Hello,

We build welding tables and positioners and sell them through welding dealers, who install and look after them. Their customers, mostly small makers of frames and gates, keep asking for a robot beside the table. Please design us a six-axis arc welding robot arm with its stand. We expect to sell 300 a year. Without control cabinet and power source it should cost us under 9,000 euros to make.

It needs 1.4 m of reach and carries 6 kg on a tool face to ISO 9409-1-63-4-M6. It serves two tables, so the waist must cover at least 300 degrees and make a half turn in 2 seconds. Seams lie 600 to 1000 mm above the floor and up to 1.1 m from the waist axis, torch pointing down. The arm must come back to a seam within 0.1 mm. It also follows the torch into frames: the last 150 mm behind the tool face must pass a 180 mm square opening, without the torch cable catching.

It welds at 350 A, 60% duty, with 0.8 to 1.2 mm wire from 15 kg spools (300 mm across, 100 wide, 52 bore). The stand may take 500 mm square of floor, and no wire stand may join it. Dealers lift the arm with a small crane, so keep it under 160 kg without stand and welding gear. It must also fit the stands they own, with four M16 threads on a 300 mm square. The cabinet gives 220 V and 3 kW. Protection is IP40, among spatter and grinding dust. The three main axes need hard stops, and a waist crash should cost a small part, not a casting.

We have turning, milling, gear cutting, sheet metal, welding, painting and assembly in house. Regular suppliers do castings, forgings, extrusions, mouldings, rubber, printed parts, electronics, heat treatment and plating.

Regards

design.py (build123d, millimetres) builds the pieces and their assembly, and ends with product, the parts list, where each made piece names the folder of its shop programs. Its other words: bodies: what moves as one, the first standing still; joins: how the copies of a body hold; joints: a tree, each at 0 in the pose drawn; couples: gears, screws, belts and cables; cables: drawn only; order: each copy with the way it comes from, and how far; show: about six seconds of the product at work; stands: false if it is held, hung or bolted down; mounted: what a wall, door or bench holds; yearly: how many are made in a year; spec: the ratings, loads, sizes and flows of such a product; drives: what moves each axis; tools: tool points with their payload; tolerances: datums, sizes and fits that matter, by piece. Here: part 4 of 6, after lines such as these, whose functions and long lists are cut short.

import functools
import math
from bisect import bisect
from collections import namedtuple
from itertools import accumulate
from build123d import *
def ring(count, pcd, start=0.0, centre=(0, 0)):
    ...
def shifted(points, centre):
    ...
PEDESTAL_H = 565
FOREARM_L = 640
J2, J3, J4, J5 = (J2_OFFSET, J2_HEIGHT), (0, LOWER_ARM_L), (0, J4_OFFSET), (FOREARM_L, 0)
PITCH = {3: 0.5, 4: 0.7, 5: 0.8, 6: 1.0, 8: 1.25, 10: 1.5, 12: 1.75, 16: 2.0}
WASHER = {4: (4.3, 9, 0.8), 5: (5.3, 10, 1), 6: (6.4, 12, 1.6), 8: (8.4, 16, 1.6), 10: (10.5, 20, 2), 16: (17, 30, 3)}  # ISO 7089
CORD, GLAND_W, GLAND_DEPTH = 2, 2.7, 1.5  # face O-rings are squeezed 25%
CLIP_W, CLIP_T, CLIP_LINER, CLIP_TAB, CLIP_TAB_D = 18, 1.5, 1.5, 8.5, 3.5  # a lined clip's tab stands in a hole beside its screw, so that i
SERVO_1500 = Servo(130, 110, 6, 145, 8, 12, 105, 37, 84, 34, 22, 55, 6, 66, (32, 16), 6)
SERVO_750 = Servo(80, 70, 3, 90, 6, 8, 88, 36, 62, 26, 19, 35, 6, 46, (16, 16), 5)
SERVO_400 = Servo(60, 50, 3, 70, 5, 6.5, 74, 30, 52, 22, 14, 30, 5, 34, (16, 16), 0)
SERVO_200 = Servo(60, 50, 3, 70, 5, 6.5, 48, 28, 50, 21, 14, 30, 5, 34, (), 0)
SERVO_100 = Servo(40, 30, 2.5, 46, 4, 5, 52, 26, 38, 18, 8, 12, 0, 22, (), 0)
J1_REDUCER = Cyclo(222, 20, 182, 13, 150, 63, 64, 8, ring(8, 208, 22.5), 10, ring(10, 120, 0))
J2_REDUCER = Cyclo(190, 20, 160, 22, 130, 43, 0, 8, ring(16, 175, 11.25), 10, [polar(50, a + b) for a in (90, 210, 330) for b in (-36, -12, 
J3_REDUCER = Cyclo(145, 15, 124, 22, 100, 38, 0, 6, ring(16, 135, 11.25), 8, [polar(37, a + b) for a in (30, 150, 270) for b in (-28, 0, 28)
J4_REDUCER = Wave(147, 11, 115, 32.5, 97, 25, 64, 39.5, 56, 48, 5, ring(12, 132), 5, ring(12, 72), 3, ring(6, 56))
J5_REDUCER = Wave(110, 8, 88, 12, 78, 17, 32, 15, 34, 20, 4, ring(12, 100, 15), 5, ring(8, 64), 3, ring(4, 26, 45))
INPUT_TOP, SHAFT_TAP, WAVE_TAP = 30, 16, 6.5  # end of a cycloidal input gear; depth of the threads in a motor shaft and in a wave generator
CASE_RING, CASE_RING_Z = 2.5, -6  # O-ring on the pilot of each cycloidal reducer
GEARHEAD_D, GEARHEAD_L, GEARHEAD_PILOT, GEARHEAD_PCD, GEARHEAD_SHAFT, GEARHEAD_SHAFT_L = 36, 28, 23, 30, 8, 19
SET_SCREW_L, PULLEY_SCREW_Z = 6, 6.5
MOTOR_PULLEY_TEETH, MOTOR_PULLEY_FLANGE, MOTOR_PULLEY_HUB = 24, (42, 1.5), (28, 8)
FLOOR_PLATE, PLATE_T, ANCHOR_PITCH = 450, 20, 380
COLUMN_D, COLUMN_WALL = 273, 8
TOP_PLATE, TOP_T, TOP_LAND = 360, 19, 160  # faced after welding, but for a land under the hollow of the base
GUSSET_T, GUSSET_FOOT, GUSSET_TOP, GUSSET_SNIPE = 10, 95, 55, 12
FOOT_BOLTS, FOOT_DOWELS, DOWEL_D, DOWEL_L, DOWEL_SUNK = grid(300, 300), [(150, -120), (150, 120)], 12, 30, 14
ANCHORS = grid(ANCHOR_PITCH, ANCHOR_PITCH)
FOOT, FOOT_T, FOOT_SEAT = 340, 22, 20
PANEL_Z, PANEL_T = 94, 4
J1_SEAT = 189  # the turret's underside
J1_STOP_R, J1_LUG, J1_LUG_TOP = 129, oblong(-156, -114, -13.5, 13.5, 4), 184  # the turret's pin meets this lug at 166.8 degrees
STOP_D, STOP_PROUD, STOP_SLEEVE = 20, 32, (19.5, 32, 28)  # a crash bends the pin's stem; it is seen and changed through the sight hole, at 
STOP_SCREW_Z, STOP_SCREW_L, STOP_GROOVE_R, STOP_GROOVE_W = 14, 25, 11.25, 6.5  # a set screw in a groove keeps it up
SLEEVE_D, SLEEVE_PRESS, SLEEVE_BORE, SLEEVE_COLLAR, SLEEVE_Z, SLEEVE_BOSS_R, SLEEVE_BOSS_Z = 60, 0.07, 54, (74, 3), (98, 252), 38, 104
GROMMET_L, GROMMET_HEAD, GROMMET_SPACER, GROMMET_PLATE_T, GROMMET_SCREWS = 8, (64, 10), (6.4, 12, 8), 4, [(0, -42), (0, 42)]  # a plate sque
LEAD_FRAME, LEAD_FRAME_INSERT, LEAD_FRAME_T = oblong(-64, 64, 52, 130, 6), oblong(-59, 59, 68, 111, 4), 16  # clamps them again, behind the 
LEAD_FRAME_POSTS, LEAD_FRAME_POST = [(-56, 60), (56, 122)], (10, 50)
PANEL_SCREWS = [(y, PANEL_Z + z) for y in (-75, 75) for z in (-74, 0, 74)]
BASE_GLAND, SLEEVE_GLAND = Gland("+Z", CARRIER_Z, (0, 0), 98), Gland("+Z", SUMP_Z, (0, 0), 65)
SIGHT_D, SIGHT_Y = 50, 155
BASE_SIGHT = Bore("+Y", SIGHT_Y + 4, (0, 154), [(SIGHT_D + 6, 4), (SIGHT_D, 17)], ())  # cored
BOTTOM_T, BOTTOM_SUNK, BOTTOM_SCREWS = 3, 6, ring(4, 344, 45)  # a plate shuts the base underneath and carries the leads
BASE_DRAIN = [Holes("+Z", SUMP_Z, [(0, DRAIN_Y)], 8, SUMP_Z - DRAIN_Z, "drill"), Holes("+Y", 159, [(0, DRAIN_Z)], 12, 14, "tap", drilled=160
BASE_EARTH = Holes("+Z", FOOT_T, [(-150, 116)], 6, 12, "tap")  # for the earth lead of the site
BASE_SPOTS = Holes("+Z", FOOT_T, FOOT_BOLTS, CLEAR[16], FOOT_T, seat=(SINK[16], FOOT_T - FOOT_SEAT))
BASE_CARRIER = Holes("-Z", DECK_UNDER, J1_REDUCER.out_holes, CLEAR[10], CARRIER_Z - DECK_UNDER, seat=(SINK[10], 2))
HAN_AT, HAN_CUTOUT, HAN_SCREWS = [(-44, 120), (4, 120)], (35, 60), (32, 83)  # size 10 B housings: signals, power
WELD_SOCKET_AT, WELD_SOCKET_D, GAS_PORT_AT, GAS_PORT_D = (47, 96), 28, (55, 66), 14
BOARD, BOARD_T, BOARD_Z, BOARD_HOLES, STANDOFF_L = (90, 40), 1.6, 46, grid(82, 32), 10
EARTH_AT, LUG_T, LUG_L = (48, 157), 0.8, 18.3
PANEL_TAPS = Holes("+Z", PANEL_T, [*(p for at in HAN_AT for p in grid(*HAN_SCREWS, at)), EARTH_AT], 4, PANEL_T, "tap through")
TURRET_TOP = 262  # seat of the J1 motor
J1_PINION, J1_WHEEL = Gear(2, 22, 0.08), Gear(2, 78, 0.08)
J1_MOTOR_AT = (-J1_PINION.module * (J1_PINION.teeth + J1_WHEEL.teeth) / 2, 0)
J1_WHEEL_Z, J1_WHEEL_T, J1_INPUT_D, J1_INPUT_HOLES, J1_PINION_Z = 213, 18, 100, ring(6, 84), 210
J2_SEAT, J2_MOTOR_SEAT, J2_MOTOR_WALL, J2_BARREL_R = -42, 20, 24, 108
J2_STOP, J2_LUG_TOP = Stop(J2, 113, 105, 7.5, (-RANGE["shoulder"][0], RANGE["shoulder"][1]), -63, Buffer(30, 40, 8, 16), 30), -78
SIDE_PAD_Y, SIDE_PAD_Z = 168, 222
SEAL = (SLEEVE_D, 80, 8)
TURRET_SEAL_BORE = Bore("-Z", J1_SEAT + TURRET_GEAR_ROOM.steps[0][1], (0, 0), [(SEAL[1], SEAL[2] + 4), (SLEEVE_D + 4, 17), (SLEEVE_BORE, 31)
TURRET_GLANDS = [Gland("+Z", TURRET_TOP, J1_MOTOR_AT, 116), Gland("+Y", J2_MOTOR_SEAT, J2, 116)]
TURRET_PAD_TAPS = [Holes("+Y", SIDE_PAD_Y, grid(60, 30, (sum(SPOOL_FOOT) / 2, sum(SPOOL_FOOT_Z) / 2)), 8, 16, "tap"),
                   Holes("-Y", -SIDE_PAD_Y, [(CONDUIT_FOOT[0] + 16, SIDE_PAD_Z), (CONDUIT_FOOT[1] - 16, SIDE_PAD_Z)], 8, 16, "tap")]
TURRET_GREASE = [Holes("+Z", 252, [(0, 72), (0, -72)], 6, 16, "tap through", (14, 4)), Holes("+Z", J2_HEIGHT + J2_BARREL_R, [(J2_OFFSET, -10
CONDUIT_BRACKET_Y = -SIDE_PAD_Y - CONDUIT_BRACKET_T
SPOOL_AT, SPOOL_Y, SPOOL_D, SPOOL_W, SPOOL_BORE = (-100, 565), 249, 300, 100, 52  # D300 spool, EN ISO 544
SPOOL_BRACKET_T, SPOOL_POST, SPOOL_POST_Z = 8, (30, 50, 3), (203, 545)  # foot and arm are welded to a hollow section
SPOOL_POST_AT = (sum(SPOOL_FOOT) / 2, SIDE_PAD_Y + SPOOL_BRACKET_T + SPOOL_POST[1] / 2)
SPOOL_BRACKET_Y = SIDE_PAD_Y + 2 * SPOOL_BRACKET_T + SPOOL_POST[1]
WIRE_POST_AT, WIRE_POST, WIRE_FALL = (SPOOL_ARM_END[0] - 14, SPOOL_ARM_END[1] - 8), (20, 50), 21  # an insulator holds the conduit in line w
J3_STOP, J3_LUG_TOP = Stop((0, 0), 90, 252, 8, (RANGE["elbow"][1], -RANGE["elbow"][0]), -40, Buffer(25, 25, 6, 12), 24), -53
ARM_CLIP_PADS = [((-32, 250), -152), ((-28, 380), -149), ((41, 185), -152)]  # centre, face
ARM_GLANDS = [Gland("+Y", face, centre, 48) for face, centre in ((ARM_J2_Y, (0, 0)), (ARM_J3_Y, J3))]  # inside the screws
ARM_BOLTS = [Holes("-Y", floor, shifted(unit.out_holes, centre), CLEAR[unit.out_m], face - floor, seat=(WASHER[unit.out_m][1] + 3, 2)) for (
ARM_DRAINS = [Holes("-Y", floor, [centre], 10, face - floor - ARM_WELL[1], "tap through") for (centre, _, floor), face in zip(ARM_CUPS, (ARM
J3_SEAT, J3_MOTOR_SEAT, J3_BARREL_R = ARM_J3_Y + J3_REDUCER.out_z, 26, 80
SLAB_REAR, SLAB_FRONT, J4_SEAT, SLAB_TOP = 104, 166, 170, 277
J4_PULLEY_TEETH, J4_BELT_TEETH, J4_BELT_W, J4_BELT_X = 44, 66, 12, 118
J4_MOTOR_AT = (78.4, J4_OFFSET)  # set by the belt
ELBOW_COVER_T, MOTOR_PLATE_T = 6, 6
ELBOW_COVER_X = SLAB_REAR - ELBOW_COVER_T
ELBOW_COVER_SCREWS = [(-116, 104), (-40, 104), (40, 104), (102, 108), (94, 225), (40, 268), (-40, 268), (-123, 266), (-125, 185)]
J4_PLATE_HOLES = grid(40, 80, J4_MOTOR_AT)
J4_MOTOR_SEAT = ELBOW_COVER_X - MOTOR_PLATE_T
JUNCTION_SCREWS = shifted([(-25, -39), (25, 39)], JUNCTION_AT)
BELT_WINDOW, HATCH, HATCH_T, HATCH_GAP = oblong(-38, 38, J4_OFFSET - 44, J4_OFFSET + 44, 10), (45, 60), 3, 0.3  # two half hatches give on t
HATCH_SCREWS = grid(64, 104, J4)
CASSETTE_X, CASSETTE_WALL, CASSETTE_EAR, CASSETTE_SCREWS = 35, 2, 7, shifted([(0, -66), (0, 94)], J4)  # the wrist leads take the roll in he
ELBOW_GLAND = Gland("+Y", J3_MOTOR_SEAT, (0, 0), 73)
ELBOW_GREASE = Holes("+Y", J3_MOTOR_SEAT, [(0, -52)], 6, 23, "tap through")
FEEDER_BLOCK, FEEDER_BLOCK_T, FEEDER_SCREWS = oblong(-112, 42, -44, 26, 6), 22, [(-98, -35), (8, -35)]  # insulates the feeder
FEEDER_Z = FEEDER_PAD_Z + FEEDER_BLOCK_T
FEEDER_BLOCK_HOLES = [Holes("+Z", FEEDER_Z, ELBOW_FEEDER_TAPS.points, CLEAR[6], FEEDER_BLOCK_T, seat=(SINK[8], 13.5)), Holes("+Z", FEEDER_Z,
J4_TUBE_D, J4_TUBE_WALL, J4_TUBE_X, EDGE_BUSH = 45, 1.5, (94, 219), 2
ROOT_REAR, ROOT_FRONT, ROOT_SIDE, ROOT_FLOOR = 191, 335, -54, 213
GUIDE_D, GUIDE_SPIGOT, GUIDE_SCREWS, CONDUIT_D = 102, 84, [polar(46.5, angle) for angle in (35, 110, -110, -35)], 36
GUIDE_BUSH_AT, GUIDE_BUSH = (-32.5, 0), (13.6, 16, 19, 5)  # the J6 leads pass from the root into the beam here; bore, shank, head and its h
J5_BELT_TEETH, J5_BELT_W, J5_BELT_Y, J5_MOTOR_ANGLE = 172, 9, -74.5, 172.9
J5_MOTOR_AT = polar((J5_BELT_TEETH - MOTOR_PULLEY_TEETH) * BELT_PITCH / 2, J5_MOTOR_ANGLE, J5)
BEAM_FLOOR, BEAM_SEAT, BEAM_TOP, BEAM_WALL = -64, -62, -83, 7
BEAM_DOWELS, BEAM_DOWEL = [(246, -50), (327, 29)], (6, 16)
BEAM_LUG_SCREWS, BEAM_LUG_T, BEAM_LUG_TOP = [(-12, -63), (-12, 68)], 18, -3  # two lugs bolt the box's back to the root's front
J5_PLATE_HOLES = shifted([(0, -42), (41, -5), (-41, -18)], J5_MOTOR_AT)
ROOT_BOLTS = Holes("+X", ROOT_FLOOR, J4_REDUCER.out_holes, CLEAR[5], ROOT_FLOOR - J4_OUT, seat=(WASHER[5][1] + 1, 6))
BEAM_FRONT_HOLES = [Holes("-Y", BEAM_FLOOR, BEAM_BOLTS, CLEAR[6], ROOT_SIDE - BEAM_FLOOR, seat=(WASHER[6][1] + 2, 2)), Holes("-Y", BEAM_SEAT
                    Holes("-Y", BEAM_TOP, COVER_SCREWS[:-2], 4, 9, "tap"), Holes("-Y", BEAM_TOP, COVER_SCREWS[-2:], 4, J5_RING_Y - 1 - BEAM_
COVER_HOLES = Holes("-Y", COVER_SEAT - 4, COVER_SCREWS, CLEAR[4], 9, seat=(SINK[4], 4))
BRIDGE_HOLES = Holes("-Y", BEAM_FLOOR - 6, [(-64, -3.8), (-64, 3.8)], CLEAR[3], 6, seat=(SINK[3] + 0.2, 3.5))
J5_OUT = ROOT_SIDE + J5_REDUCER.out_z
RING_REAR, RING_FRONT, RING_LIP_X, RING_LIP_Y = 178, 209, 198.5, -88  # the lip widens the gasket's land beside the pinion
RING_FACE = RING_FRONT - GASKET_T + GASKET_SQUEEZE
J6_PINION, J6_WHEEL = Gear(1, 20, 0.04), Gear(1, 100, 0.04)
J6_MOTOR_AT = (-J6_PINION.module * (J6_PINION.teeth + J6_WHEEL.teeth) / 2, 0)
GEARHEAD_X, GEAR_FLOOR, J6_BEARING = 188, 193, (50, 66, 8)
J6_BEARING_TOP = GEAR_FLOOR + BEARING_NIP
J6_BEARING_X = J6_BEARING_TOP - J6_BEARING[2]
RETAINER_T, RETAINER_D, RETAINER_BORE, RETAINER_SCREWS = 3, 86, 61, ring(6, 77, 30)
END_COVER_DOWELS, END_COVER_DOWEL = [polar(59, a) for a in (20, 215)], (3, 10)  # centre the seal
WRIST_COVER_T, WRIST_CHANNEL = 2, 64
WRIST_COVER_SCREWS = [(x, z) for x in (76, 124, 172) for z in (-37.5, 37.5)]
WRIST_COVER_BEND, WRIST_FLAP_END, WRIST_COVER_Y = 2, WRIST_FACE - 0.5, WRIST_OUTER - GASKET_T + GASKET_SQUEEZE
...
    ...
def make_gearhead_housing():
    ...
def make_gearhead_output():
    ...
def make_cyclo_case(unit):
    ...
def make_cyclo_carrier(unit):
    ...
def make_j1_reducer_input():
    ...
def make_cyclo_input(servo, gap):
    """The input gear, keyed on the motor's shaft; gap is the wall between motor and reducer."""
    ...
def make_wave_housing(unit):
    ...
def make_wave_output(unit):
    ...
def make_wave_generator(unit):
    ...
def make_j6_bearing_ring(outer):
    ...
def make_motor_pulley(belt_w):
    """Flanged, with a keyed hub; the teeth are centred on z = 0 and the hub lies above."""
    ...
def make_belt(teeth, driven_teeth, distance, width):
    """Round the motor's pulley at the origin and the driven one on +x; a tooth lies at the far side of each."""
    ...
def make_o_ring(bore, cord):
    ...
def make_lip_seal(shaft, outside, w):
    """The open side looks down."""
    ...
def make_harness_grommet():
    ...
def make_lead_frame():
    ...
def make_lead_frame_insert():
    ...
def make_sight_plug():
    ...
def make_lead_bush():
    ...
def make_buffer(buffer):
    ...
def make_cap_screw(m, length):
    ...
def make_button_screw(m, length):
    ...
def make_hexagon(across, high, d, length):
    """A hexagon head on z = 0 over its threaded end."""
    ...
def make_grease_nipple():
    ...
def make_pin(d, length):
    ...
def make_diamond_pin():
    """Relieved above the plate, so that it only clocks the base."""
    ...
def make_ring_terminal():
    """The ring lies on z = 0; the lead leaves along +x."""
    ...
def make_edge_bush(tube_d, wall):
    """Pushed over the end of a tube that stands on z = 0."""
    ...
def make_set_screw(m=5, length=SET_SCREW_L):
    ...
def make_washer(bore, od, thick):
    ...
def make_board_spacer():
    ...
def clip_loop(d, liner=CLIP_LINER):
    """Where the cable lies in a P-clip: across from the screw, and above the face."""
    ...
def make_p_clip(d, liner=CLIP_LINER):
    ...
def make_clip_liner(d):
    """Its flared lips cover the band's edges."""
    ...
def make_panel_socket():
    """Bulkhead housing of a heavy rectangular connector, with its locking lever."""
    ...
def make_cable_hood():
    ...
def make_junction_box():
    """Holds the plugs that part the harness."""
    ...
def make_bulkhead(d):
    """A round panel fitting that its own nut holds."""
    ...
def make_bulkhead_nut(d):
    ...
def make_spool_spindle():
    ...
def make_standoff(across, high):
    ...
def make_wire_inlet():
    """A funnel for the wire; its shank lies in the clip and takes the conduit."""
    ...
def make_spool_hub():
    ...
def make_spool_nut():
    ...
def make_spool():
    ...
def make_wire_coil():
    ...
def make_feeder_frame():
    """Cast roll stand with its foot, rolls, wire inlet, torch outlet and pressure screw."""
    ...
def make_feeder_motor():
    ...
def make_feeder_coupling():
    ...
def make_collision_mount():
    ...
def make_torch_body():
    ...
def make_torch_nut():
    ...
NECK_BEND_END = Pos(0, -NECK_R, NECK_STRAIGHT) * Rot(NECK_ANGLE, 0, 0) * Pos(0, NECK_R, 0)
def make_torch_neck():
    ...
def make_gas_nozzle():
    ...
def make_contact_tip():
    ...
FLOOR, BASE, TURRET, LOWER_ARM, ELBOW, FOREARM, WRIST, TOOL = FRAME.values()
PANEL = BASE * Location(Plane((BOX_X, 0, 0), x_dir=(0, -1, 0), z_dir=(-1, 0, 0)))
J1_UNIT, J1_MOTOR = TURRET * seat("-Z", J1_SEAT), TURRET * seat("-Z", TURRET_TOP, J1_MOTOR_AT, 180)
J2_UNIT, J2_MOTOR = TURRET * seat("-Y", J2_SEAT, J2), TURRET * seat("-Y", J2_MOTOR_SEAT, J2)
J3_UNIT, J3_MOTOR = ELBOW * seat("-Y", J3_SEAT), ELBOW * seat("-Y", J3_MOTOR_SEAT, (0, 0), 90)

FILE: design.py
J4_UNIT, J4_MOTOR = ELBOW * seat("+X", J4_SEAT, J4), ELBOW * seat("+X", J4_MOTOR_SEAT, J4_MOTOR_AT, -90)
J5_UNIT, J5_MOTOR = FOREARM * seat("+Y", ROOT_SIDE, J5), FOREARM * seat("-Y", BEAM_SEAT, J5_MOTOR_AT)
J6_HEAD = WRIST * seat("+X", GEARHEAD_X, J6_MOTOR_AT)
J6_MOTOR = J6_HEAD * Pos(0, 0, -GEARHEAD_L)
J5_PLUG, J6_PLUG = J5_MOTOR * seat("-Z", -SERVO_200.body - SERVO_200.brake - SERVO_200.cap_l, turn=-90), J6_MOTOR * seat("-Y", -SERVO_100.size / 2, (0, -24), 90)
J1_MESH, J6_MESH = 180 / J1_PINION.teeth, 180 / J6_PINION.teeth  # a gap faces the wheel's tooth
J4_BELT = ELBOW * seat("+X", J4_BELT_X, J4_MOTOR_AT, 180)
J5_BELT = FOREARM * seat("-Y", J5_BELT_Y, J5_MOTOR_AT, J5_MOTOR_ANGLE - 180)
J4_PULLEY_PLACE, J5_PULLEY_PLACE = ELBOW * seat("-X", J4_SEAT - J4_REDUCER.in_z, J4), FOREARM * seat("-Y", ROOT_SIDE - J5_REDUCER.in_z, J5, J5_MOTOR_ANGLE - 180)
SPOOL = TURRET * seat("+Y", SPOOL_BRACKET_Y, SPOOL_AT)
FEEDER_INSULATOR = ELBOW * seat("+Y", INSULATOR_Y, FEEDER_MOTOR_AT)
MOUNT = TOOL * seat("+X")
NECK_PLACE = MOUNT * Pos(0, 0, MOUNT_L + TORCH_BODY_L + TORCH_NUT_L)
NOZZLE = NECK_PLACE * NECK_BEND_END * Pos(0, 0, NECK_END)
BIG_PLUGS = [motor * socket_places(SERVO_1500)[0] * Rot(0, 0, turn) for motor, turn in ((J1_MOTOR, 180), (J2_MOTOR, 180))]
SMALL_PLUGS = [motor * socket_places(servo)[k] * Rot(0, 0, turn) for motor, servo, k, turn in (
    (J1_MOTOR, SERVO_1500, 1, 180), (J2_MOTOR, SERVO_1500, 1, 180), (J3_MOTOR, SERVO_750, 0, 0), (J3_MOTOR, SERVO_750, 1, 0), (J4_MOTOR, SERVO_400, 0, 0), (J4_MOTOR, SERVO_400, 1, 0))]
BRACKET_CLIPS = [TURRET * place for place in BRACKET_CLIP_SEATS]
ARM_CLIPS = [LOWER_ARM * seat("-Y", y, centre, 180) for centre, y in ARM_CLIP_PADS]
HARNESS_CLIPS, WELD_CLIPS = [BRACKET_CLIPS[0], ARM_CLIPS[2], LOWER_ARM * INNER_CLIP_SEAT], [BRACKET_CLIPS[1], *ARM_CLIPS[:2]]
HARNESS_WAY, WELD_WAY = ([clip * seat("+Y", 0, clip_loop(d)) for clip in clips] for clips, d in ((HARNESS_CLIPS, HARNESS_D), (WELD_CLIPS, WELD_CABLE_D)))
WIRE_POST_PLACE = TURRET * seat("+Y", SPOOL_BRACKET_Y, WIRE_POST_AT, -90 - WIRE_FALL)
WIRE_CLIP = WIRE_POST_PLACE * Pos(0, 0, WIRE_POST[1])
WIRE_INLET = WIRE_CLIP * seat("+Y", 0, clip_loop(WIRE_CONDUIT_D, 0))
J1_PIN = TURRET * seat("-Z", J1_SEAT, (J1_STOP_R, 0))
STOP_SCREW = J1_PIN * seat("+X", STOP_GROOVE_R + STOP_SCREW_L, (0, -STOP_SCREW_Z))
BRIDGE_PLACE = FOREARM * Pos(FOREARM_L, 0, 0) * Rot(0, 180 - J5_MOTOR_ANGLE, 0)
BUFFERS = {name: [frame * place for place in buffer_seats(stop)] for name, frame, stop in (("J2 buffer", TURRET, J2_STOP), ("J3 buffer", ELBOW, J3_STOP))}
J1_INLET, J1_OUTLET, J2_INLET = (TURRET * seat("+Z", holes.at - holes.seat[1], at) for holes in TURRET_GREASE for at in holes.points)
NIPPLES = [J1_INLET, J2_INLET, ELBOW * seat("+Y", J3_MOTOR_SEAT, ELBOW_GREASE.points[0])]
J1_PINION_PLACE, J4_MOTOR_PULLEY = TURRET * seat("+Z", J1_PINION_Z, J1_MOTOR_AT, 180 - J1_MESH), ELBOW * seat("-X", J4_BELT_X, J4_MOTOR_AT)
J1_SET_SCREW = J1_PINION_PLACE * seat("+Y", SERVO_1500.shaft / 2 + SET_SCREW_L, J1_PINION_TAP.points[0])
PULLEY_SET_SCREWS = [place * seat("+Y", SERVO_400.shaft / 2 + SET_SCREW_L, (0, width / 2 + PULLEY_SCREW_Z)) for place, width in ((J4_MOTOR_PULLEY, J4_BELT_W), (J5_BELT, J5_BELT_W))]
BOARD_POSTS = shifted(BOARD_HOLES, (0, BOARD_Z))


def seats(frame, way, at, points):
    return [frame * seat(way, at, p) for p in points]


def sunk(frame, holes):
    """The seats at the bottom of counterbores."""
    return seats(frame, holes.way, holes.at - sign(holes.way) * holes.seat[1], holes.points)


def lifted(places, height):
    return [place * Pos(0, 0, height) for place in places]


def gland_ring(frame, gland):
    return frame * seat(gland.way, gland.at - sign(gland.way) * GLAND_DEPTH / 2, gland.centre)


def motor_seats(motor, servo):
    return seats(motor, "-Z", -servo.flange, ring(4, servo.pcd, 45))

WASHERS = {  # thread, where they lie; those under the links' screws are hardened, and spread the preload on the aluminium
    "Foot washer": (16, sunk(BASE, BASE_SPOTS)),
    "J2 output washer": (10, sunk(LOWER_ARM, ARM_BOLTS[0])),
    "J3 output washer": (8, sunk(LOWER_ARM, ARM_BOLTS[1])),
    "J4 plate washer": (5, seats(ELBOW, "-X", J4_MOTOR_SEAT, J4_PLATE_HOLES)),
    "Feeder block washer": (6, sunk(ELBOW, FEEDER_BLOCK_HOLES[0])),
    "J4 output washer": (5, sunk(FOREARM, ROOT_BOLTS)),
    "Beam washer": (6, sunk(FOREARM, BEAM_FRONT_HOLES[0])),
    "Beam lug washer": (6, seats(FOREARM, "+X", ROOT_FRONT + BEAM_LUG_T, BEAM_LUG_SCREWS)),
    "J5 plate washer": (4, seats(FOREARM, "-Y", BEAM_SEAT - MOTOR_PLATE_T, J5_PLATE_HOLES)),
    "J5 output washer": (5, sunk(WRIST, WRIST_BOLTS)),
}


def on_washers(name):
    m, places = WASHERS[name]
    return lifted(places, WASHER[m][2])


SCREWS = {  # thread, length, where the heads bear
    "Foot bolt": (16, 40, on_washers("Foot washer")),
    "Panel screw": (5, 12, seats(PANEL, "+Z", PANEL_T, PANEL_SCREWS)),
    "Socket screw": (4, 8, seats(PANEL, "+Z", PANEL_T + 4, PANEL_TAPS.points[:-1])),
    "Panel earth screw": (4, 6, seats(PANEL, "-Z", -0.8 - LUG_T, [EARTH_AT])),
    "Base earth screw": (6, 12, seats(BASE, "+Z", FOOT_T + 1.6, BASE_EARTH.points)),
    "Spacer screw": (3, 8, seats(PANEL, "+Z", PANEL_T, BOARD_POSTS)),
    "Board screw": (3, 6, seats(PANEL, "-Z", -STANDOFF_L - BOARD_T, BOARD_POSTS)),
    "Frame post screw": (6, 12, seats(PANEL, "+Z", PANEL_T, LEAD_FRAME_POSTS)),
    "Lead frame screw": (6, 25, seats(PANEL, "-Z", -LEAD_FRAME_POST[1] - LEAD_FRAME_T, LEAD_FRAME_POSTS)),
    "Bottom plate screw": (4, 10, seats(BASE, "-Z", BOTTOM_SUNK - BOTTOM_T, BOTTOM_SCREWS)),
    "Grommet screw": (6, 20, seats(TURRET, "+Z", TURRET_TOP + GROMMET_SPACER[2] + GROMMET_PLATE_T, GROMMET_SCREWS)),
    "J1 carrier screw": (10, 30, sunk(BASE, BASE_CARRIER)),
    "J1 case screw": (8, 35, seats(J1_UNIT, "+Z", J1_REDUCER.flange_t, J1_REDUCER.holes)),
    "Centre gear screw, thread lock": (6, 16, seats(TURRET, "+Z", J1_WHEEL_Z + CENTRE_GEAR_WEB, J1_INPUT_HOLES)),
    "J1 motor screw": (8, 25, motor_seats(J1_MOTOR, SERVO_1500)),
    "J2 case screw": (8, 35, seats(J2_UNIT, "+Z", J2_REDUCER.flange_t, J2_REDUCER.holes)),
    "J2 motor screw": (8, 25, motor_seats(J2_MOTOR, SERVO_1500)),
    "J2 input screw, thread lock": (6, 50, lifted([J2_UNIT], INPUT_TOP)),
    "J2 output screw": (10, 35, on_washers("J2 output washer")),
    "Conduit bracket screw, thread lock": (8, 20, seats(TURRET, "-Y", CONDUIT_BRACKET_Y, TURRET_PAD_TAPS[1].points)),
    "Spool bracket screw, thread lock": (8, 20, seats(TURRET, "+Y", SIDE_PAD_Y + SPOOL_BRACKET_T, TURRET_PAD_TAPS[0].points)),
    "Spindle screw": (10, 25, seats(TURRET, "-Y", SPOOL_BRACKET_Y - SPOOL_BRACKET_T, [SPOOL_AT])),
    "Wire post screw": (6, 16, seats(TURRET, "-Y", SPOOL_BRACKET_Y - SPOOL_BRACKET_T, [WIRE_POST_AT])),
    "Clip screw, thread lock": (6, 12, lifted([*HARNESS_CLIPS, *WELD_CLIPS, WIRE_CLIP], 2 * CLIP_T)),
    "J3 case screw": (6, 25, seats(J3_UNIT, "+Z", J3_REDUCER.flange_t, J3_REDUCER.holes)),
    "J3 motor screw": (6, 20, motor_seats(J3_MOTOR, SERVO_750)),
    "J3 input screw, thread lock": (5, 55, lifted([J3_UNIT], INPUT_TOP)),
    "J3 output screw": (8, 30, on_washers("J3 output washer")),
    "J4 case screw": (5, 20, seats(J4_UNIT, "+Z", J4_REDUCER.flange_t, J4_REDUCER.holes)),
    "J4 pulley screw, thread lock": (3, 25, seats(J4_PULLEY_PLACE, "+Z", J4_PULLEY_HOLES.at, J4_PULLEY_HOLES.points)),
    "J4 motor screw": (5, 12, motor_seats(J4_MOTOR, SERVO_400)),
    "J4 plate screw": (5, 12, on_washers("J4 plate washer")),
    "Elbow cover screw": (5, 16, seats(ELBOW, "-X", ELBOW_COVER_X, ELBOW_COVER_SCREWS)),
    "Hatch screw": (4, 8, seats(ELBOW, "-X", ELBOW_COVER_X - HATCH_T, HATCH_SCREWS)),
    "Cassette screw": (4, 12, seats(ELBOW, "-X", ELBOW_COVER_X - CASSETTE_EAR, CASSETTE_SCREWS)),
    "Junction box screw": (4, 16, seats(ELBOW, "-X", ELBOW_COVER_X - 10, JUNCTION_SCREWS)),
    "Feeder block screw": (6, 20, on_washers("Feeder block washer")),
    "Feeder screw": (6, 20, seats(ELBOW, "+Z", FEEDER_Z + 6, FEEDER_SCREWS)),
    "Feeder motor screw": (5, 16, sunk(FEEDER_INSULATOR, INSULATOR_HOLES[1])),
    "Insulator screw": (5, 25, seats(ELBOW, "-Y", 8, shifted(FEEDER_FRAME_HOLES, FEEDER_MOTOR_AT))),
    "J4 output screw": (5, 20, on_washers("J4 output washer")),
    "Guide screw": (4, 12, seats(FOREARM, "+X", ROOT_FRONT + GUIDE_T, GUIDE_SCREWS)),
    "Beam screw": (6, 20, on_washers("Beam washer")),
    "Beam lug screw": (6, 30, on_washers("Beam lug washer")),
    "J5 motor screw": (5, 12, motor_seats(J5_MOTOR, SERVO_200)),
    "J5 plate screw": (4, 12, on_washers("J5 plate washer")),
    "J5 case screw": (4, 16, seats(J5_UNIT, "+Z", J5_REDUCER.flange_t, J5_REDUCER.holes)),
    "J5 pulley screw, thread lock": (3, 16, seats(J5_PULLEY_PLACE, "+Z", J5_PULLEY_HOLES.at + J5_FLANGE_T, J5_PULLEY_HOLES.points)),
    "Forearm cover screw": (4, 12, sunk(FOREARM, COVER_HOLES)),
    "J5 output screw": (5, 16, on_washers("J5 output washer")),
    "Bridge screw": (3, 8, sunk(BRIDGE_PLACE, BRIDGE_HOLES)),
    "Lead cover screw": (3, 6, seats(WRIST, "+Y", LEAD_COVER_SEAT.at + LEAD_COVER_T, LEAD_COVER_SCREWS)),
    "Wrist cover screw": (4, 10, seats(WRIST, "-Y", WRIST_COVER_Y - WRIST_COVER_T, WRIST_COVER_SCREWS)),
    "Gearhead screw": (3, 10, seats(WRIST, "+X", GEAR_FLOOR, WRIST_END_HOLES[0].points)),
    "Retainer screw": (3, 8, seats(WRIST, "+X", J6_BEARING_TOP + RETAINER_T, RETAINER_SCREWS)),
    "End cover screw": (3, 10, sunk(WRIST, END_COVER_HOLES[0])),
    "Clamp ring screw, thread lock": (3, 10, seats(MOUNT, "-Z", HUB_END - CLAMP_T, CLAMP_SCREWS)),
    "Mount screw": (6, 16, seats(MOUNT, "+Z", MOUNT_T, FLANGE_SCREWS)),
}

BUTTON_HEADS = {"Retainer screw", "Bottom plate screw", "Bridge screw", "Lead cover screw", "Wrist cover screw"}


def screws(name):
    m, length, places = SCREWS[name]
    screw = (make_button_screw if name in BUTTON_HEADS else make_cap_screw)(m, length)
    return [place * screw for place in places]


def each(places, piece):
    return [place * piece for place in places]


def washers(name):
    m, places = WASHERS[name]
    return each(places, make_washer(*WASHER[m]))


if __name__ == "__main__":
    assembly = Compound(children=[
        FLOOR * make_floor_plate(),  # Floor plate-1
        Pos(0, 0, PLATE_T) * make_column(),  # Column-1
        Pos(0, 0, PEDESTAL_H - TOP_T) * make_top_plate(),  # Top plate-1
        *each([Rot(0, 0, angle) * seat("-Y", GUSSET_T / 2, (COLUMN_D / 2, PLATE_T)) for angle in range(45, 360, 90)], make_gusset()),  # Gusset
        *each(seats(FLOOR, "+Z", PLATE_T, ANCHORS), make_hexagon(24, 10, 16, PLATE_T)),  # Anchor bolt
        BASE * seat("+Z", -DOWEL_SUNK, FOOT_DOWELS[0]) * make_pin(DOWEL_D, DOWEL_L),  # Foot dowel-1
        BASE * seat("+Z", -DOWEL_SUNK, FOOT_DOWELS[1]) * make_diamond_pin(),  # Foot diamond pin-1
        BASE * make_base(),  # Base-1
        *washers("Foot washer"),  # Foot washer
        *screws("Foot bolt"),  # Foot bolt
        BASE * make_cable_sleeve(),  # Cable sleeve-1
        gland_ring(BASE, SLEEVE_GLAND) * make_o_ring(SLEEVE_GLAND.bore, CORD),  # Sleeve O-ring-1
        BASE * seat("+Y", SIGHT_Y, BASE_SIGHT.centre) * make_sight_plug(),  # Sight plug-1
        BASE * make_bottom_plate(),  # Bottom plate-1
        *screws("Bottom plate screw"),  # Bottom plate screw
        BASE * Pos(0, 0, SLEEVE_Z[0]) * make_edge_bush(SLEEVE_D, (SLEEVE_D - SLEEVE_BORE) / 2),  # Sleeve edge bush-1
        BASE * seat("+Y", BASE_DRAIN[1].at - 1, BASE_DRAIN[1].points[0]) * make_set_screw(12, 10),  # Base drain plug-1
        PANEL * make_connector_plate(),  # Connector plate-1
        *screws("Panel screw"),  # Panel screw
        *each(seats(PANEL, "+Z", PANEL_T, HAN_AT), make_panel_socket()),  # Panel socket
        *each(seats(PANEL, "+Z", PANEL_T, HAN_AT), make_cable_hood()),  # Plug hood
        *screws("Socket screw"),  # Socket screw
        PANEL * seat("+Z", PANEL_T, WELD_SOCKET_AT) * make_bulkhead(WELD_SOCKET_D),  # Welding socket-1
        PANEL * seat("-Z", 0, WELD_SOCKET_AT) * make_bulkhead_nut(WELD_SOCKET_D),  # Welding socket nut-1
        PANEL * seat("+Z", PANEL_T, GAS_PORT_AT) * make_bulkhead(GAS_PORT_D),  # Gas port-1
        PANEL * seat("-Z", 0, GAS_PORT_AT) * make_bulkhead_nut(GAS_PORT_D),  # Gas port nut-1
        PANEL * seat("-Z", 0, EARTH_AT) * make_washer(4.3, 8, 0.8),  # Panel earth washer-1
        PANEL * seat("-Z", -0.8, EARTH_AT, 180) * make_ring_terminal(),  # Earth lug-1
        *screws("Panel earth screw"),  # Panel earth screw
        BASE * seat("+Z", FOOT_T, BASE_EARTH.points[0]) * make_washer(6.4, 14, 1.6),  # Base earth washer-1
        *screws("Base earth screw"),  # Base earth screw
        *each(seats(PANEL, "-Z", 0, BOARD_POSTS), make_board_spacer()),  # Board spacer
        *screws("Spacer screw"),  # Spacer screw
        PANEL * seat("-Z", -STANDOFF_L, (0, BOARD_Z)) * make_battery_board(),  # Battery board-1
        *screws("Board screw"),  # Board screw
        *each(seats(PANEL, "-Z", 0, LEAD_FRAME_POSTS), make_standoff(*LEAD_FRAME_POST)),  # Frame post
        *screws("Frame post screw"),  # Frame post screw
        PANEL * Pos(0, 0, -LEAD_FRAME_POST[1]) * make_lead_frame(),  # Lead frame-1
        PANEL * Pos(0, 0, -LEAD_FRAME_POST[1]) * make_lead_frame_insert(),  # Lead frame insert-1
        *screws("Lead frame screw"),  # Lead frame screw

        BASE * seat("-Z", J1_SEAT) * make_cyclo_carrier(J1_REDUCER),  # J1 reducer carrier-1
        J1_UNIT * make_cyclo_case(J1_REDUCER),  # J1 reducer case-1
        J1_UNIT * make_j1_reducer_input(),  # J1 reducer input-1
        J1_UNIT * Pos(0, 0, CASE_RING_Z) * make_o_ring(J1_REDUCER.pilot_d - 4, CASE_RING),  # J1 O-ring-1
        gland_ring(BASE, BASE_GLAND) * make_o_ring(BASE_GLAND.bore, CORD),  # Base O-ring-1
        *screws("J1 carrier screw"),  # J1 carrier screw
        *screws("J1 case screw"),  # J1 case screw
        TURRET * Pos(0, 0, J1_WHEEL_Z) * make_centre_gear(),  # Centre gear-1
        *screws("Centre gear screw, thread lock"),  # Centre gear screw, thread lock
        TURRET * make_turret(),  # Turret-1
        TURRET * Pos(0, 0, TURRET_SEAL_BORE.at + 4) * make_lip_seal(*SEAL),  # J1 lip seal-1
        TURRET * Pos(0, 0, TURRET_TOP) * make_harness_grommet(),  # Harness grommet-1
        *each(seats(TURRET, "+Z", TURRET_TOP, GROMMET_SCREWS), make_washer(*GROMMET_SPACER)),  # Grommet spacer
        TURRET * Pos(0, 0, TURRET_TOP + GROMMET_SPACER[2]) * make_grommet_plate(),  # Grommet plate-1
        *screws("Grommet screw"),  # Grommet screw
        *each([gland_ring(TURRET, gland) for gland in TURRET_GLANDS], make_o_ring(TURRET_GLANDS[0].bore, CORD)),  # Main motor O-ring
        *each([J1_MOTOR, J2_MOTOR], make_servo_stator(SERVO_1500)),  # Main motor stator
        *each([J1_MOTOR * Rot(0, 0, J1_MESH), J2_MOTOR], make_servo_rotor(SERVO_1500)),  # Main motor rotor
        *each([J1_MOTOR, J2_MOTOR], make_servo_brake(SERVO_1500)),  # Main motor brake
        *each([J1_MOTOR, J2_MOTOR], make_servo_encoder(SERVO_1500)),  # Main motor encoder
        J1_PINION_PLACE * make_j1_pinion(),  # J1 pinion-1
        J1_SET_SCREW * make_set_screw(),  # Pinion set screw, thread lock-1
        *screws("J1 motor screw"),  # J1 motor screw
        *each(BIG_PLUGS, make_elbow_plug(32)),  # Power plug
        *each(SMALL_PLUGS, make_elbow_plug(16)),  # Motor plug
        J1_PIN * make_stop_pin(),  # Stop pin-1
        J1_PIN * Pos(0, 0, STOP_PROUD - 1 - STOP_SLEEVE[2]) * make_washer(*STOP_SLEEVE),  # Stop sleeve-1
        J1_PIN * make_stop_bush(),  # Stop bush-1
        STOP_SCREW * make_set_screw(6, STOP_SCREW_L),  # Stop set screw, thread lock-1
        *each(BUFFERS["J2 buffer"], make_buffer(J2_STOP.buffer)),  # J2 buffer
        *each(BUFFERS["J3 buffer"], make_buffer(J3_STOP.buffer)),  # J3 buffer
        *each(NIPPLES, make_grease_nipple()),  # Grease nipple
        J1_OUTLET * make_set_screw(6),  # Outlet plug-1
        TURRET * make_conduit_bracket(),  # Conduit bracket-1
        *screws("Conduit bracket screw, thread lock"),  # Conduit bracket screw, thread lock
        *each(HARNESS_CLIPS, make_p_clip(HARNESS_D)),  # Harness clip
        *each(HARNESS_WAY, make_clip_liner(HARNESS_D)),  # Harness clip liner
        *each(WELD_CLIPS, make_p_clip(WELD_CABLE_D)),  # Welding cable clip
        *each(WELD_WAY, make_clip_liner(WELD_CABLE_D)),  # Welding cable clip liner
        WIRE_CLIP * make_p_clip(WIRE_CONDUIT_D, 0),  # Wire conduit clip-1
        *screws("Clip screw, thread lock"),  # Clip screw, thread lock

        J2_UNIT * make_cyclo_case(J2_REDUCER),  # J2 reducer case-1
        LOWER_ARM * seat("-Y", J2_SEAT) * make_cyclo_carrier(J2_REDUCER),  # J2 reducer carrier-1
        J2_UNIT * make_cyclo_input(SERVO_1500, J2_MOTOR_SEAT - J2_SEAT),  # J2 reducer input-1
        J2_UNIT * Pos(0, 0, CASE_RING_Z) * make_o_ring(J2_REDUCER.pilot_d - 4, CASE_RING),  # J2 O-ring-1
        *screws("J2 case screw"),  # J2 case screw
        *screws("J2 motor screw"),  # J2 motor screw
        *screws("J2 input screw, thread lock"),  # J2 input screw, thread lock
        LOWER_ARM * make_lower_arm(),  # Lower arm-1
        *each([gland_ring(LOWER_ARM, gland) for gland in ARM_GLANDS], make_o_ring(ARM_GLANDS[0].bore, CORD)),  # Arm O-ring
        *washers("J2 output washer"),  # J2 output washer
        *screws("J2 output screw"),  # J2 output screw
        *each([LOWER_ARM * seat("-Y", drain.at, drain.points[0]) for drain in ARM_DRAINS], make_set_screw(10, 8)),  # Drain plug

        J3_UNIT * make_cyclo_case(J3_REDUCER),  # J3 reducer case-1
        LOWER_ARM * seat("-Y", J3_SEAT, J3) * make_cyclo_carrier(J3_REDUCER),  # J3 reducer carrier-1
        J3_UNIT * Rot(0, 0, 90) * make_cyclo_input(SERVO_750, J3_MOTOR_SEAT - J3_SEAT),  # J3 reducer input-1
        J3_UNIT * Pos(0, 0, CASE_RING_Z) * make_o_ring(J3_REDUCER.pilot_d - 4, CASE_RING),  # J3 O-ring-1
        *screws("J3 case screw"),  # J3 case screw
        *washers("J3 output washer"),  # J3 output washer
        *screws("J3 output screw"),  # J3 output screw
        ELBOW * make_elbow_housing(),  # Elbow housing-1
        gland_ring(ELBOW, ELBOW_GLAND) * make_o_ring(ELBOW_GLAND.bore, CORD),  # J3 motor O-ring-1
        J3_MOTOR * make_servo_stator(SERVO_750),  # J3 motor stator-1
        J3_MOTOR * make_servo_rotor(SERVO_750),  # J3 motor rotor-1
        J3_MOTOR * make_servo_brake(SERVO_750),  # J3 motor brake-1
        J3_MOTOR * make_servo_encoder(SERVO_750),  # J3 motor encoder-1
        *screws("J3 motor screw"),  # J3 motor screw
        *screws("J3 input screw, thread lock"),  # J3 input screw, thread lock

        J4_UNIT * make_wave_housing(J4_REDUCER),  # J4 reducer housing-1
        FOREARM * seat("+X", J4_SEAT) * make_wave_output(J4_REDUCER),  # J4 reducer output-1
        J4_UNIT * make_wave_generator(J4_REDUCER),  # J4 wave generator-1
        *screws("J4 case screw"),  # J4 case screw
        J4_PULLEY_PLACE * make_j4_pulley(),  # J4 pulley-1
        *screws("J4 pulley screw, thread lock"),  # J4 pulley screw, thread lock
        J4_BELT * make_belt(J4_BELT_TEETH, J4_PULLEY_TEETH, J4_MOTOR_AT[0], J4_BELT_W),  # J4 belt-1
        ELBOW * make_elbow_cover(),  # Elbow cover-1
        *screws("Elbow cover screw"),  # Elbow cover screw
        *each([ELBOW * seat("-X", ELBOW_COVER_X, J4, turn) for turn in (180, 0)], make_belt_hatch()),  # Belt hatch
        *screws("Hatch screw"),  # Hatch screw
        ELBOW * make_junction_box(),  # Junction box-1
        *screws("Junction box screw"),  # Junction box screw
        ELBOW * make_j4_motor_plate(),  # J4 motor plate-1
        *washers("J4 plate washer"),  # J4 plate washer
        *screws("J4 plate screw"),  # J4 plate screw
        J4_MOTOR * make_servo_stator(SERVO_400),  # J4 motor stator-1
        J4_MOTOR * Rot(0, 0, 90) * make_servo_rotor(SERVO_400),  # J4 motor rotor-1
        J4_MOTOR * make_servo_brake(SERVO_400),  # J4 motor brake-1
        J4_MOTOR * make_servo_encoder(SERVO_400),  # J4 motor encoder-1
        *screws("J4 motor screw"),  # J4 motor screw
        J4_MOTOR_PULLEY * make_motor_pulley(J4_BELT_W),  # J4 motor pulley-1
        *each(PULLEY_SET_SCREWS, make_set_screw()),  # Pulley set screw, thread lock

        FOREARM * make_forearm_root(),  # Forearm root-1
        *washers("J4 output washer"),  # J4 output washer
        *screws("J4 output screw"),  # J4 output screw
        FOREARM * seat("+X", J4_TUBE_X[0]) * make_j4_cable_tube(),  # J4 cable tube-1
        FOREARM * seat("-X", J4_TUBE_X[1]) * make_edge_bush(J4_TUBE_D, J4_TUBE_WALL),  # J4 edge bush-1
        FOREARM * seat("+X") * make_lead_drum(),  # Lead drum-1
        ELBOW * make_lead_cassette(),  # Lead cassette-1
        ELBOW * make_cassette_lip(),  # Cassette lip-1
        *screws("Cassette screw"),  # Cassette screw
        FOREARM * seat("+X", CASSETTE_X) * make_torch_cable_tube(),  # Torch cable tube-1
        FOREARM * seat("+X", ROOT_FRONT) * make_cable_guide(),  # Cable guide-1
        *screws("Guide screw"),  # Guide screw
        FOREARM * seat("+X", ROOT_FRONT + GUIDE_T, GUIDE_BUSH_AT) * make_lead_bush(),  # Lead bush-1
        *each(seats(FOREARM, "-Y", ROOT_SIDE + 8, BEAM_DOWELS), make_pin(*BEAM_DOWEL)),  # Beam dowel
        FOREARM * make_forearm_beam(),  # Forearm beam-1
        *washers("Beam washer"),  # Beam washer
        *screws("Beam screw"),  # Beam screw
        *washers("Beam lug washer"),  # Beam lug washer
        *screws("Beam lug screw"),  # Beam lug screw

        FOREARM * make_j5_motor_plate(),  # J5 motor plate-1
        *washers("J5 plate washer"),  # J5 plate washer
        *screws("J5 plate screw"),  # J5 plate screw
        J5_MOTOR * make_servo_stator(SERVO_200),  # J5 motor stator-1
        J5_MOTOR * Rot(0, 0, J5_MOTOR_ANGLE - 180) * make_servo_rotor(SERVO_200),  # J5 motor rotor-1
        J5_MOTOR * make_servo_brake(SERVO_200),  # J5 motor brake-1
        J5_MOTOR * make_servo_encoder(SERVO_200),  # J5 motor encoder-1
        J5_PLUG * make_flat_plug(),  # J5 motor plug-1
        *screws("J5 motor screw"),  # J5 motor screw
        J5_BELT * make_motor_pulley(J5_BELT_W),  # J5 motor pulley-1
        J5_BELT * make_belt(J5_BELT_TEETH, MOTOR_PULLEY_TEETH, math.dist(J5, J5_MOTOR_AT), J5_BELT_W),  # J5 belt-1
        J5_PULLEY_PLACE * make_j5_pulley(),  # J5 pulley-1
        J5_PULLEY_PLACE * Pos(0, 0, J5_PULLEY_HOLES.at) * make_j5_pulley_flange(),  # J5 pulley flange-1
        *screws("J5 pulley screw, thread lock"),  # J5 pulley screw, thread lock
        J5_UNIT * make_wave_housing(J5_REDUCER),  # J5 reducer housing-1
        WRIST * seat("+Y", ROOT_SIDE) * make_wave_output(J5_REDUCER),  # J5 reducer output-1
        J5_UNIT * Rot(0, 0, 180 - J5_MOTOR_ANGLE) * make_wave_generator(J5_REDUCER),  # J5 wave generator-1
        *screws("J5 case screw"),  # J5 case screw
        BRIDGE_PLACE * make_lead_bridge(),  # Lead bridge-1
        *screws("Bridge screw"),  # Bridge screw
        FOREARM * make_forearm_gasket(),  # Forearm gasket-1
        FOREARM * make_forearm_cover(),  # Forearm cover-1
        *screws("Forearm cover screw"),  # Forearm cover screw

        WRIST * make_wrist_body(),  # Wrist body-1
        *washers("J5 output washer"),  # J5 output washer
        *screws("J5 output screw"),  # J5 output screw
        WRIST * seat("-Y", J5_OUT + LINER_FLANGE[1]) * make_j5_liner(),  # J5 liner-1
        WRIST * make_lead_cover(),  # Lead cover-1
        *screws("Lead cover screw"),  # Lead cover screw
        WRIST * make_wrist_gasket(),  # Wrist gasket-1
        WRIST * make_flap_pad(),  # Flap pad-1
        WRIST * make_wrist_cover(),  # Wrist cover-1
        *screws("Wrist cover screw"),  # Wrist cover screw
        J6_MOTOR * make_servo_stator(SERVO_100),  # J6 motor stator-1
        J6_MOTOR * make_servo_rotor(SERVO_100),  # J6 motor rotor-1
        J6_MOTOR * make_servo_brake(SERVO_100),  # J6 motor brake-1
        J6_MOTOR * make_servo_encoder(SERVO_100),  # J6 motor encoder-1
        J6_PLUG * make_flat_plug(),  # J6 motor plug-1
        J6_HEAD * make_gearhead_housing(),  # J6 gearbox housing-1
        J6_HEAD * Rot(0, 0, J6_MESH) * make_gearhead_output(),  # J6 gearbox output-1
        *screws("Gearhead screw"),  # Gearhead screw
        WRIST * seat("+X", J6_PINION_X, J6_MOTOR_AT, J6_MESH) * make_j6_pinion(),  # J6 pinion-1
        WRIST * seat("+X", J6_BEARING_X) * make_j6_bearing_ring(True),  # J6 bearing outer ring-1
        WRIST * seat("+X", J6_BEARING_X) * make_j6_bearing_ring(False),  # J6 bearing inner ring-1
        WRIST * make_bearing_retainer(),  # Bearing retainer-1
        *screws("Retainer screw"),  # Retainer screw
        MOUNT * make_tool_flange(),  # Tool flange-1
        MOUNT * seat("-Z", HUB_END) * make_clamp_ring(),  # Clamp ring-1
        *screws("Clamp ring screw, thread lock"),  # Clamp ring screw, thread lock
        WRIST * seat("-X", RING_REAR, WRIST_VENT.points[0]) * make_set_screw(6),  # Vent plug-1
        WRIST * make_j6_gasket(),  # J6 gasket-1
        WRIST * make_j6_end_cover(),  # J6 end cover-1
        *each(seats(WRIST, "+X", RING_FACE - WRIST_END_HOLES[3].depth, END_COVER_DOWELS), make_pin(*END_COVER_DOWEL)),  # End cover dowel
        WRIST * seat("+X", END_COVER_X - J6_SEAL[2]) * make_lip_seal(*J6_SEAL),  # J6 lip seal-1
        WRIST * seat("+X", END_COVER_X, J6_MOTOR_AT) * make_set_screw(6),  # Outlet plug-2
        *screws("End cover screw"),  # End cover screw

        TURRET * make_spool_bracket(),  # Spool bracket-1
        TURRET * Pos(*SPOOL_POST_AT, SPOOL_POST_Z[0]) * make_spool_post(),  # Spool post-1
        TURRET * make_spool_foot(),  # Spool foot-1
        WIRE_POST_PLACE * make_standoff(*WIRE_POST),  # Wire post-1
        *screws("Wire post screw"),  # Wire post screw
        WIRE_INLET * make_wire_inlet(),  # Wire inlet-1
        *screws("Spool bracket screw, thread lock"),  # Spool bracket screw, thread lock
        SPOOL * make_spool_spindle(),  # Spool spindle-1
        *screws("Spindle screw"),  # Spindle screw
        SPOOL * make_spool_hub(),  # Spool hub-1
        TURRET * seat("+Y", SPOOL_Y, SPOOL_AT) * make_spool(),  # Spool-1
        TURRET * seat("+Y", SPOOL_Y, SPOOL_AT) * make_wire_coil(),  # Welding wire-1
        TURRET * seat("+Y", SPOOL_Y + SPOOL_W, SPOOL_AT) * make_spool_nut(),  # Spool nut-1
        ELBOW * make_feeder_block(),  # Feeder block-1
        *washers("Feeder block washer"),  # Feeder block washer
        *screws("Feeder block screw"),  # Feeder block screw
        ELBOW * make_feeder_frame(),  # Feeder frame-1
        FEEDER_INSULATOR * make_feeder_coupling(),  # Feeder coupling-1
        FEEDER_INSULATOR * make_feeder_insulator(),  # Feeder insulator-1
        *screws("Insulator screw"),  # Insulator screw
        FEEDER_INSULATOR * Pos(0, 0, INSULATOR_T) * make_feeder_motor(),  # Feeder motor-1
        *screws("Feeder motor screw"),  # Feeder motor screw
        *screws("Feeder screw"),  # Feeder screw
        MOUNT * make_collision_mount(),  # Collision mount-1
        *screws("Mount screw"),  # Mount screw
        MOUNT * Pos(0, 0, MOUNT_L) * make_torch_body(),  # Torch body-1
        MOUNT * Pos(0, 0, MOUNT_L + TORCH_BODY_L) * make_torch_nut(),  # Torch nut-1
        NECK_PLACE * make_torch_neck(),  # Torch neck-1
        NOZZLE * make_gas_nozzle(),  # Gas nozzle-1
        NOZZLE * make_contact_tip(),  # Contact tip-1
    ])


# ================================================================ product
RED, CREAM, BLACK, STEEL = "#d4180f paint", "#ece6d2 paint", "black paint", "bright steel"


def made(name, material, finish, **more):
    return {name: {"folder": name.lower().replace(" ", "_"), "material": material, "finish": finish, **more}}


def bought(sold_as, material, parts):
    """parts: name: (finish, grams, threads)"""
    return {name: {"bought": sold_as, "material": material, "finish": finish, "grams": grams, **({"threads": threads} if threads else {})} for name, (finish, grams, threads) in parts.items()}


def thread(d, start, end, male=False, pitch=None):
    return {"male": male, "d": d, "pitch": pitch or PITCH[d], "from": list(start), "to": list(end)}


def tapped(m, points, z0, z1):
    return [thread(m, (*p, z0), (*p, z1)) for p in points]


def standoff_threads(high):
    return [thread(6, (0, 0, 0), (0, 0, 12)), thread(6, (0, 0, high), (0, 0, high - 12))]


def servo_unit(name, servo, sold_as, grams):
    sockets = [[thread(d, (place * Pos(0, 0, 16)).position, (place * Pos(0, 0, 4)).position, True, 1)] for d, place in zip(servo.sockets, socket_places(servo))] or [None, None]
    shaft_end = servo.end_m and tapped(servo.end_m, [(0, 0)], servo.shaft_l, servo.shaft_l - SHAFT_TAP)
    return bought(sold_as, "electrical steel M270-35A", {f"{name} stator": (BLACK, round(grams * 0.55), sockets[0]), f"{name} rotor": (STEEL, round(grams * 0.24), shaft_end),
                                                         f"{name} brake": (BLACK, round(grams * 0.17), None), f"{name} encoder": ("black plastic", round(grams * 0.04), sockets[1])})


def cyclo_unit(axis, unit, sold_as, grams, input_threads=None):
    return bought(sold_as, "bearing steel 100Cr6", {f"{axis} reducer case": (RED, grams[0], None), f"{axis} reducer carrier": (STEEL, grams[1], tapped(unit.out_m, unit.out_holes, unit.out_z, unit.out_z - 2 * unit.out_m)),
                                                    f"{axis} reducer input": (STEEL, grams[2], input_threads)})


def wave_unit(axis, unit, sold_as, grams):
    return bought(sold_as, "alloy steel 42CrMo4", {f"{axis} reducer housing": (RED, grams[0], None), f"{axis} reducer output": (STEEL, grams[1], tapped(unit.out_m, unit.out_holes, unit.out_z, unit.out_z - 2 * unit.out_m)),
                                                   f"{axis} wave generator": (STEEL, grams[2], tapped(unit.in_m, unit.in_holes, -unit.in_z, WAVE_TAP - unit.in_z))})


J6_DRIVE = "AC servo motor 100 W, 0.32 N m, 3000 rpm, 5000 at most, with planetary gearbox 10 to 1, 24 V brake 0.35 N m, thermal protector and 17-bit absolute encoder"
J5_DRIVE = "AC servo motor 200 W, 0.64 N m, 3000 rpm, 5000 at most, 60 flange, with 24 V brake 0.7 N m, thermal protector and 17-bit absolute encoder"
FEED_UNIT = "robot wire feed unit for 0.8 to 1.2 mm wire, with rolls, insulating drive coupling, torch outlet and 24 V gas valve"
STRAIN_RELIEF = "split strain relief frame 128 x 78 with rubber insert, 8 leads"
J1_INPUT_Z = J1_SEAT - J1_WHEEL_Z - 3
PIECES = {  # the foundry solution-treats and ages the A356 castings (T6) before they are machined
    **made("Floor plate", "mild steel S235", RED), **made("Column", "mild steel S235", RED), **made("Top plate", "mild steel S235", RED), **made("Gusset", "mild steel S235", RED),
    **made("Base", "ductile iron", RED), **made("Connector plate", "mild steel S235", RED), **made("Battery board", "FR4", "green"), **made("Cable sleeve", "steel C45", "blackened steel"),
    **made("Centre gear", "alloy steel 42CrMo4", STEEL), **made("J1 pinion", "case-hardening steel 16MnCr5", STEEL), **made("Turret", "aluminium A356", RED), **made("Stop pin", "steel C45", "blackened steel"),
    **made("Conduit bracket", "mild steel S235", RED), **made("Spool bracket", "mild steel S235", CREAM), **made("Lower arm", "aluminium A356", RED),
    **made("Elbow housing", "aluminium A356", RED), **made("Elbow cover", "aluminium 5052-H32", RED), **made("J4 pulley", "aluminium 6061-T6", "aluminium"), **made("J4 motor plate", "mild steel S235", "zinc steel"),
    **made("Feeder block", "phenolic laminate", "#5a3820 plastic"), **made("J4 cable tube", "stainless steel 304", "stainless steel"), **made("Forearm root", "aluminium A356", RED), **made("Cable guide", "aluminium 6061-T6", RED),
    **made("Forearm beam", "aluminium A356", RED), **made("J5 motor plate", "mild steel S235", "zinc steel"), **made("J5 pulley", "aluminium 6061-T6", "aluminium"), **made("Forearm gasket", "rubber NBR", "black rubber"),
    **made("Forearm cover", "aluminium A356", RED), **made("Wrist body", "aluminium A356", RED), **made("Wrist cover", "aluminium 5052-H32", RED), **made("Wrist gasket", "rubber NBR", "black rubber"),
    **made("J6 pinion", "case-hardening steel 16MnCr5", STEEL), **made("Bearing retainer", "stainless steel 304", "stainless steel"), **made("Tool flange", "alloy steel 42CrMo4", STEEL),
    **made("Flap pad", "foam", "black rubber"), **made("Clamp ring", "aluminium 6061-T6", "black anodised aluminium"), **made("J6 end cover", "aluminium 6061-T6", "black anodised aluminium"),
    **made("Spool post", "mild steel S235", CREAM), **made("Spool foot", "mild steel S235", CREAM), **made("Belt hatch", "aluminium 5052-H32", RED), **made("J5 pulley flange", "stainless steel 304", "stainless steel"),
    **made("Bottom plate", "mild steel S235", "zinc steel"), **made("Grommet plate", "mild steel S235", "zinc steel"), **made("Stop bush", "alloy steel 42CrMo4", "blackened steel"),
    **made("Feeder insulator", "phenolic laminate", "#5a3820 plastic"), **made("Torch cable tube", "phenolic laminate", "#5a3820 plastic"), **made("J5 liner", "acetal (POM)", "white plastic"),
    **made("Lead drum", "PA12", "black plastic"), **made("Lead cassette", "PA12", "black plastic"), **made("Lead bridge", "PA12", "black plastic"),
    **made("Lead cover", "stainless steel 304", "stainless steel"), **made("J6 gasket", "rubber NBR", "black rubber"), **made("Cassette lip", "rubber NBR", "black rubber"),

    **servo_unit("Main motor", SERVO_1500, "AC servo motor 1.5 kW, 4.77 N m, 3000 rpm, 5000 at most, 130 flange, with shaft seal, 24 V brake 12 N m, thermal protector and 17-bit absolute encoder", 8600),
    **servo_unit("J3 motor", SERVO_750, "AC servo motor 750 W, 2.39 N m, 3000 rpm, 5000 at most, 80 flange, with shaft seal, 24 V brake 3.2 N m, thermal protector and 17-bit absolute encoder", 3400),
    **servo_unit("J4 motor", SERVO_400, "AC servo motor 400 W, 1.27 N m, 3000 rpm, 5000 at most, 60 flange, with 24 V brake 1.5 N m, thermal protector and 17-bit absolute encoder", 1700),
    **servo_unit("J5 motor", SERVO_200, J5_DRIVE, 1150), **bought(J5_DRIVE, "PA6-GF30", {"J5 motor plug": ("black plastic", 10, None)}),
    **servo_unit("J6 motor", SERVO_100, J6_DRIVE, 600), **bought(J6_DRIVE, "PA6-GF30", {"J6 motor plug": ("black plastic", 10, None)}),
    **bought(J6_DRIVE, "alloy steel 42CrMo4", {"J6 gearbox housing": (STEEL, 150, tapped(3, ring(4, GEARHEAD_PCD, 45), 0, -7)), "J6 gearbox output": (STEEL, 45, None)}),
    **cyclo_unit("J1", J1_REDUCER, "cycloidal reducer, hollow, size 50C, 32.54 to 1, 490 N m, tilting moment 1764 N m", (6400, 7400, 800), tapped(6, J1_INPUT_HOLES, J1_INPUT_Z, J1_INPUT_Z + 12)),
    **cyclo_unit("J2", J2_REDUCER, "cycloidal reducer, size 40E, 121 to 1, 412 N m at 15 rpm, 465 at 10, 1029 peak, tilting moment 1666 N m", (4000, 5300, 350)),
    **cyclo_unit("J3", J3_REDUCER, "cycloidal reducer, size 20E, 121 to 1, 167 N m, tilting moment 882 N m", (2000, 2700, 280)),
    **wave_unit("J4", J4_REDUCER, "sealed large-bore hollow-shaft strain wave reducer size 32 with crossed roller bearing, 50 to 1, 76 N m, bore 48", (2900, 800, 380)),
    **wave_unit("J5", J5_REDUCER, "sealed flat hollow-shaft strain wave reducer size 25 with crossed roller bearing, 80 to 1, 42 N m, 96 peak, bore 20", (770, 420, 120)),
    **bought("crossed roller bearing 50 x 66 x 8, sealed, 6.2 kN", "bearing steel 100Cr6", {"J6 bearing outer ring": ("ground steel", 45, None), "J6 bearing inner ring": ("ground steel", 38, None)}),
    **bought("timing pulley HTD 5M, 24 teeth, 12 mm belt, bore 14, keyway", "aluminium 6061-T6", {"J4 motor pulley": ("aluminium", 48, [thread(5, (0, 14, J4_BELT_W / 2 + PULLEY_SCREW_Z), (0, 7, J4_BELT_W / 2 + PULLEY_SCREW_Z))])}),
    **bought("timing pulley HTD 5M, 24 teeth, 9 mm belt, bore 14, keyway", "aluminium 6061-T6", {"J5 motor pulley": ("aluminium", 42, [thread(5, (0, 14, J5_BELT_W / 2 + PULLEY_SCREW_Z), (0, 7, J5_BELT_W / 2 + PULLEY_SCREW_Z))])}),
    "J4 belt": {"bought": "timing belt HTD 5M, 12 wide, endless, 330 long, 66 teeth", "material": "rubber", "finish": "black rubber", "grams": 15, "flexible": True},
    "J5 belt": {"bought": "timing belt HTD 5M, 9 wide, endless, 860 long, 172 teeth", "material": "rubber", "finish": "black rubber", "grams": 30, "flexible": True},
    **bought("rotary shaft seal 60 x 80 x 8, type A, nbr", "rubber NBR", {"J1 lip seal": ("black rubber", 39, None)}),
    **bought("rotary shaft seal 80 x 90 x 5, type A, nbr", "rubber NBR", {"J6 lip seal": ("black rubber", 10, None)}),
    **{f"{axis} O-ring": {"bought": f"ORING {unit.pilot_d - 4}x{CASE_RING}", "material": "rubber NBR"} for axis, unit in (("J1", J1_REDUCER), ("J2", J2_REDUCER), ("J3", J3_REDUCER))},
    **{name: {"bought": f"ORING {bore}x{CORD}", "material": "rubber NBR"} for name, bore in (
        ("Base O-ring", BASE_GLAND.bore), ("Sleeve O-ring", SLEEVE_GLAND.bore), ("Main motor O-ring", TURRET_GLANDS[0].bore), ("Arm O-ring", ARM_GLANDS[0].bore), ("J3 motor O-ring", ELBOW_GLAND.bore))},
    **bought("headless screw plug M6 with sealing coat and hexagon socket", "mild steel S235", {"Outlet plug": ("blackened steel", 1, [thread(6, (0, 0, 0), (0, 0, -SET_SCREW_L), True)])}),
    **bought("split flanged multi-cable grommet with strain relief for a 54 bore, 8 leads", "rubber NBR", {"Harness grommet": ("black rubber", 52, None)}),
    **bought("spacer sleeve 12 x 6.4 x 8", "mild steel S235", {"Grommet spacer": ("zinc steel", 5, None)}),
    **bought(STRAIN_RELIEF, "PA6-GF30", {"Lead frame": ("black plastic", 85, None)}), **bought(STRAIN_RELIEF, "rubber NBR", {"Lead frame insert": ("black rubber", 75, None)}),
    **bought("hexagon standoff M6 x 50, tapped both ends", "mild steel S235", {"Frame post": ("zinc steel", 29, standoff_threads(LEAD_FRAME_POST[1]))}),
    **bought("clear push-in sight plug for a 50 hole", "TPU", {"Sight plug": ("clear", 7, None)}),
    **bought("push-in cable bush for a 16 hole", "TPE", {"Lead bush": ("black plastic", 2, None)}),
    **bought("headless vent plug M6 with oil-repellent membrane and sealing coat", "stainless steel 304", {"Vent plug": ("stainless steel", 1, [thread(6, (0, 0, 0), (0, 0, -SET_SCREW_L), True)])}),
    **{name: {"bought": f"polyurethane stop buffer {b.d} x {b.length}, 90 Shore A, on a steel disc with stud M{b.m} x {b.stud}", "material": "TPU", "finish": "#a01810 plastic", "grams": grams,
              "threads": [thread(b.m, (0, 0, 0), (0, 0, -b.stud), True)]} for name, b, grams in (("J2 buffer", J2_STOP.buffer, 52), ("J3 buffer", J3_STOP.buffer, 25))},
    **bought("polyurethane bush 32 x 19.5 x 28, 90 Shore A", "TPU", {"Stop sleeve": ("#a01810 plastic", 17, None)}),
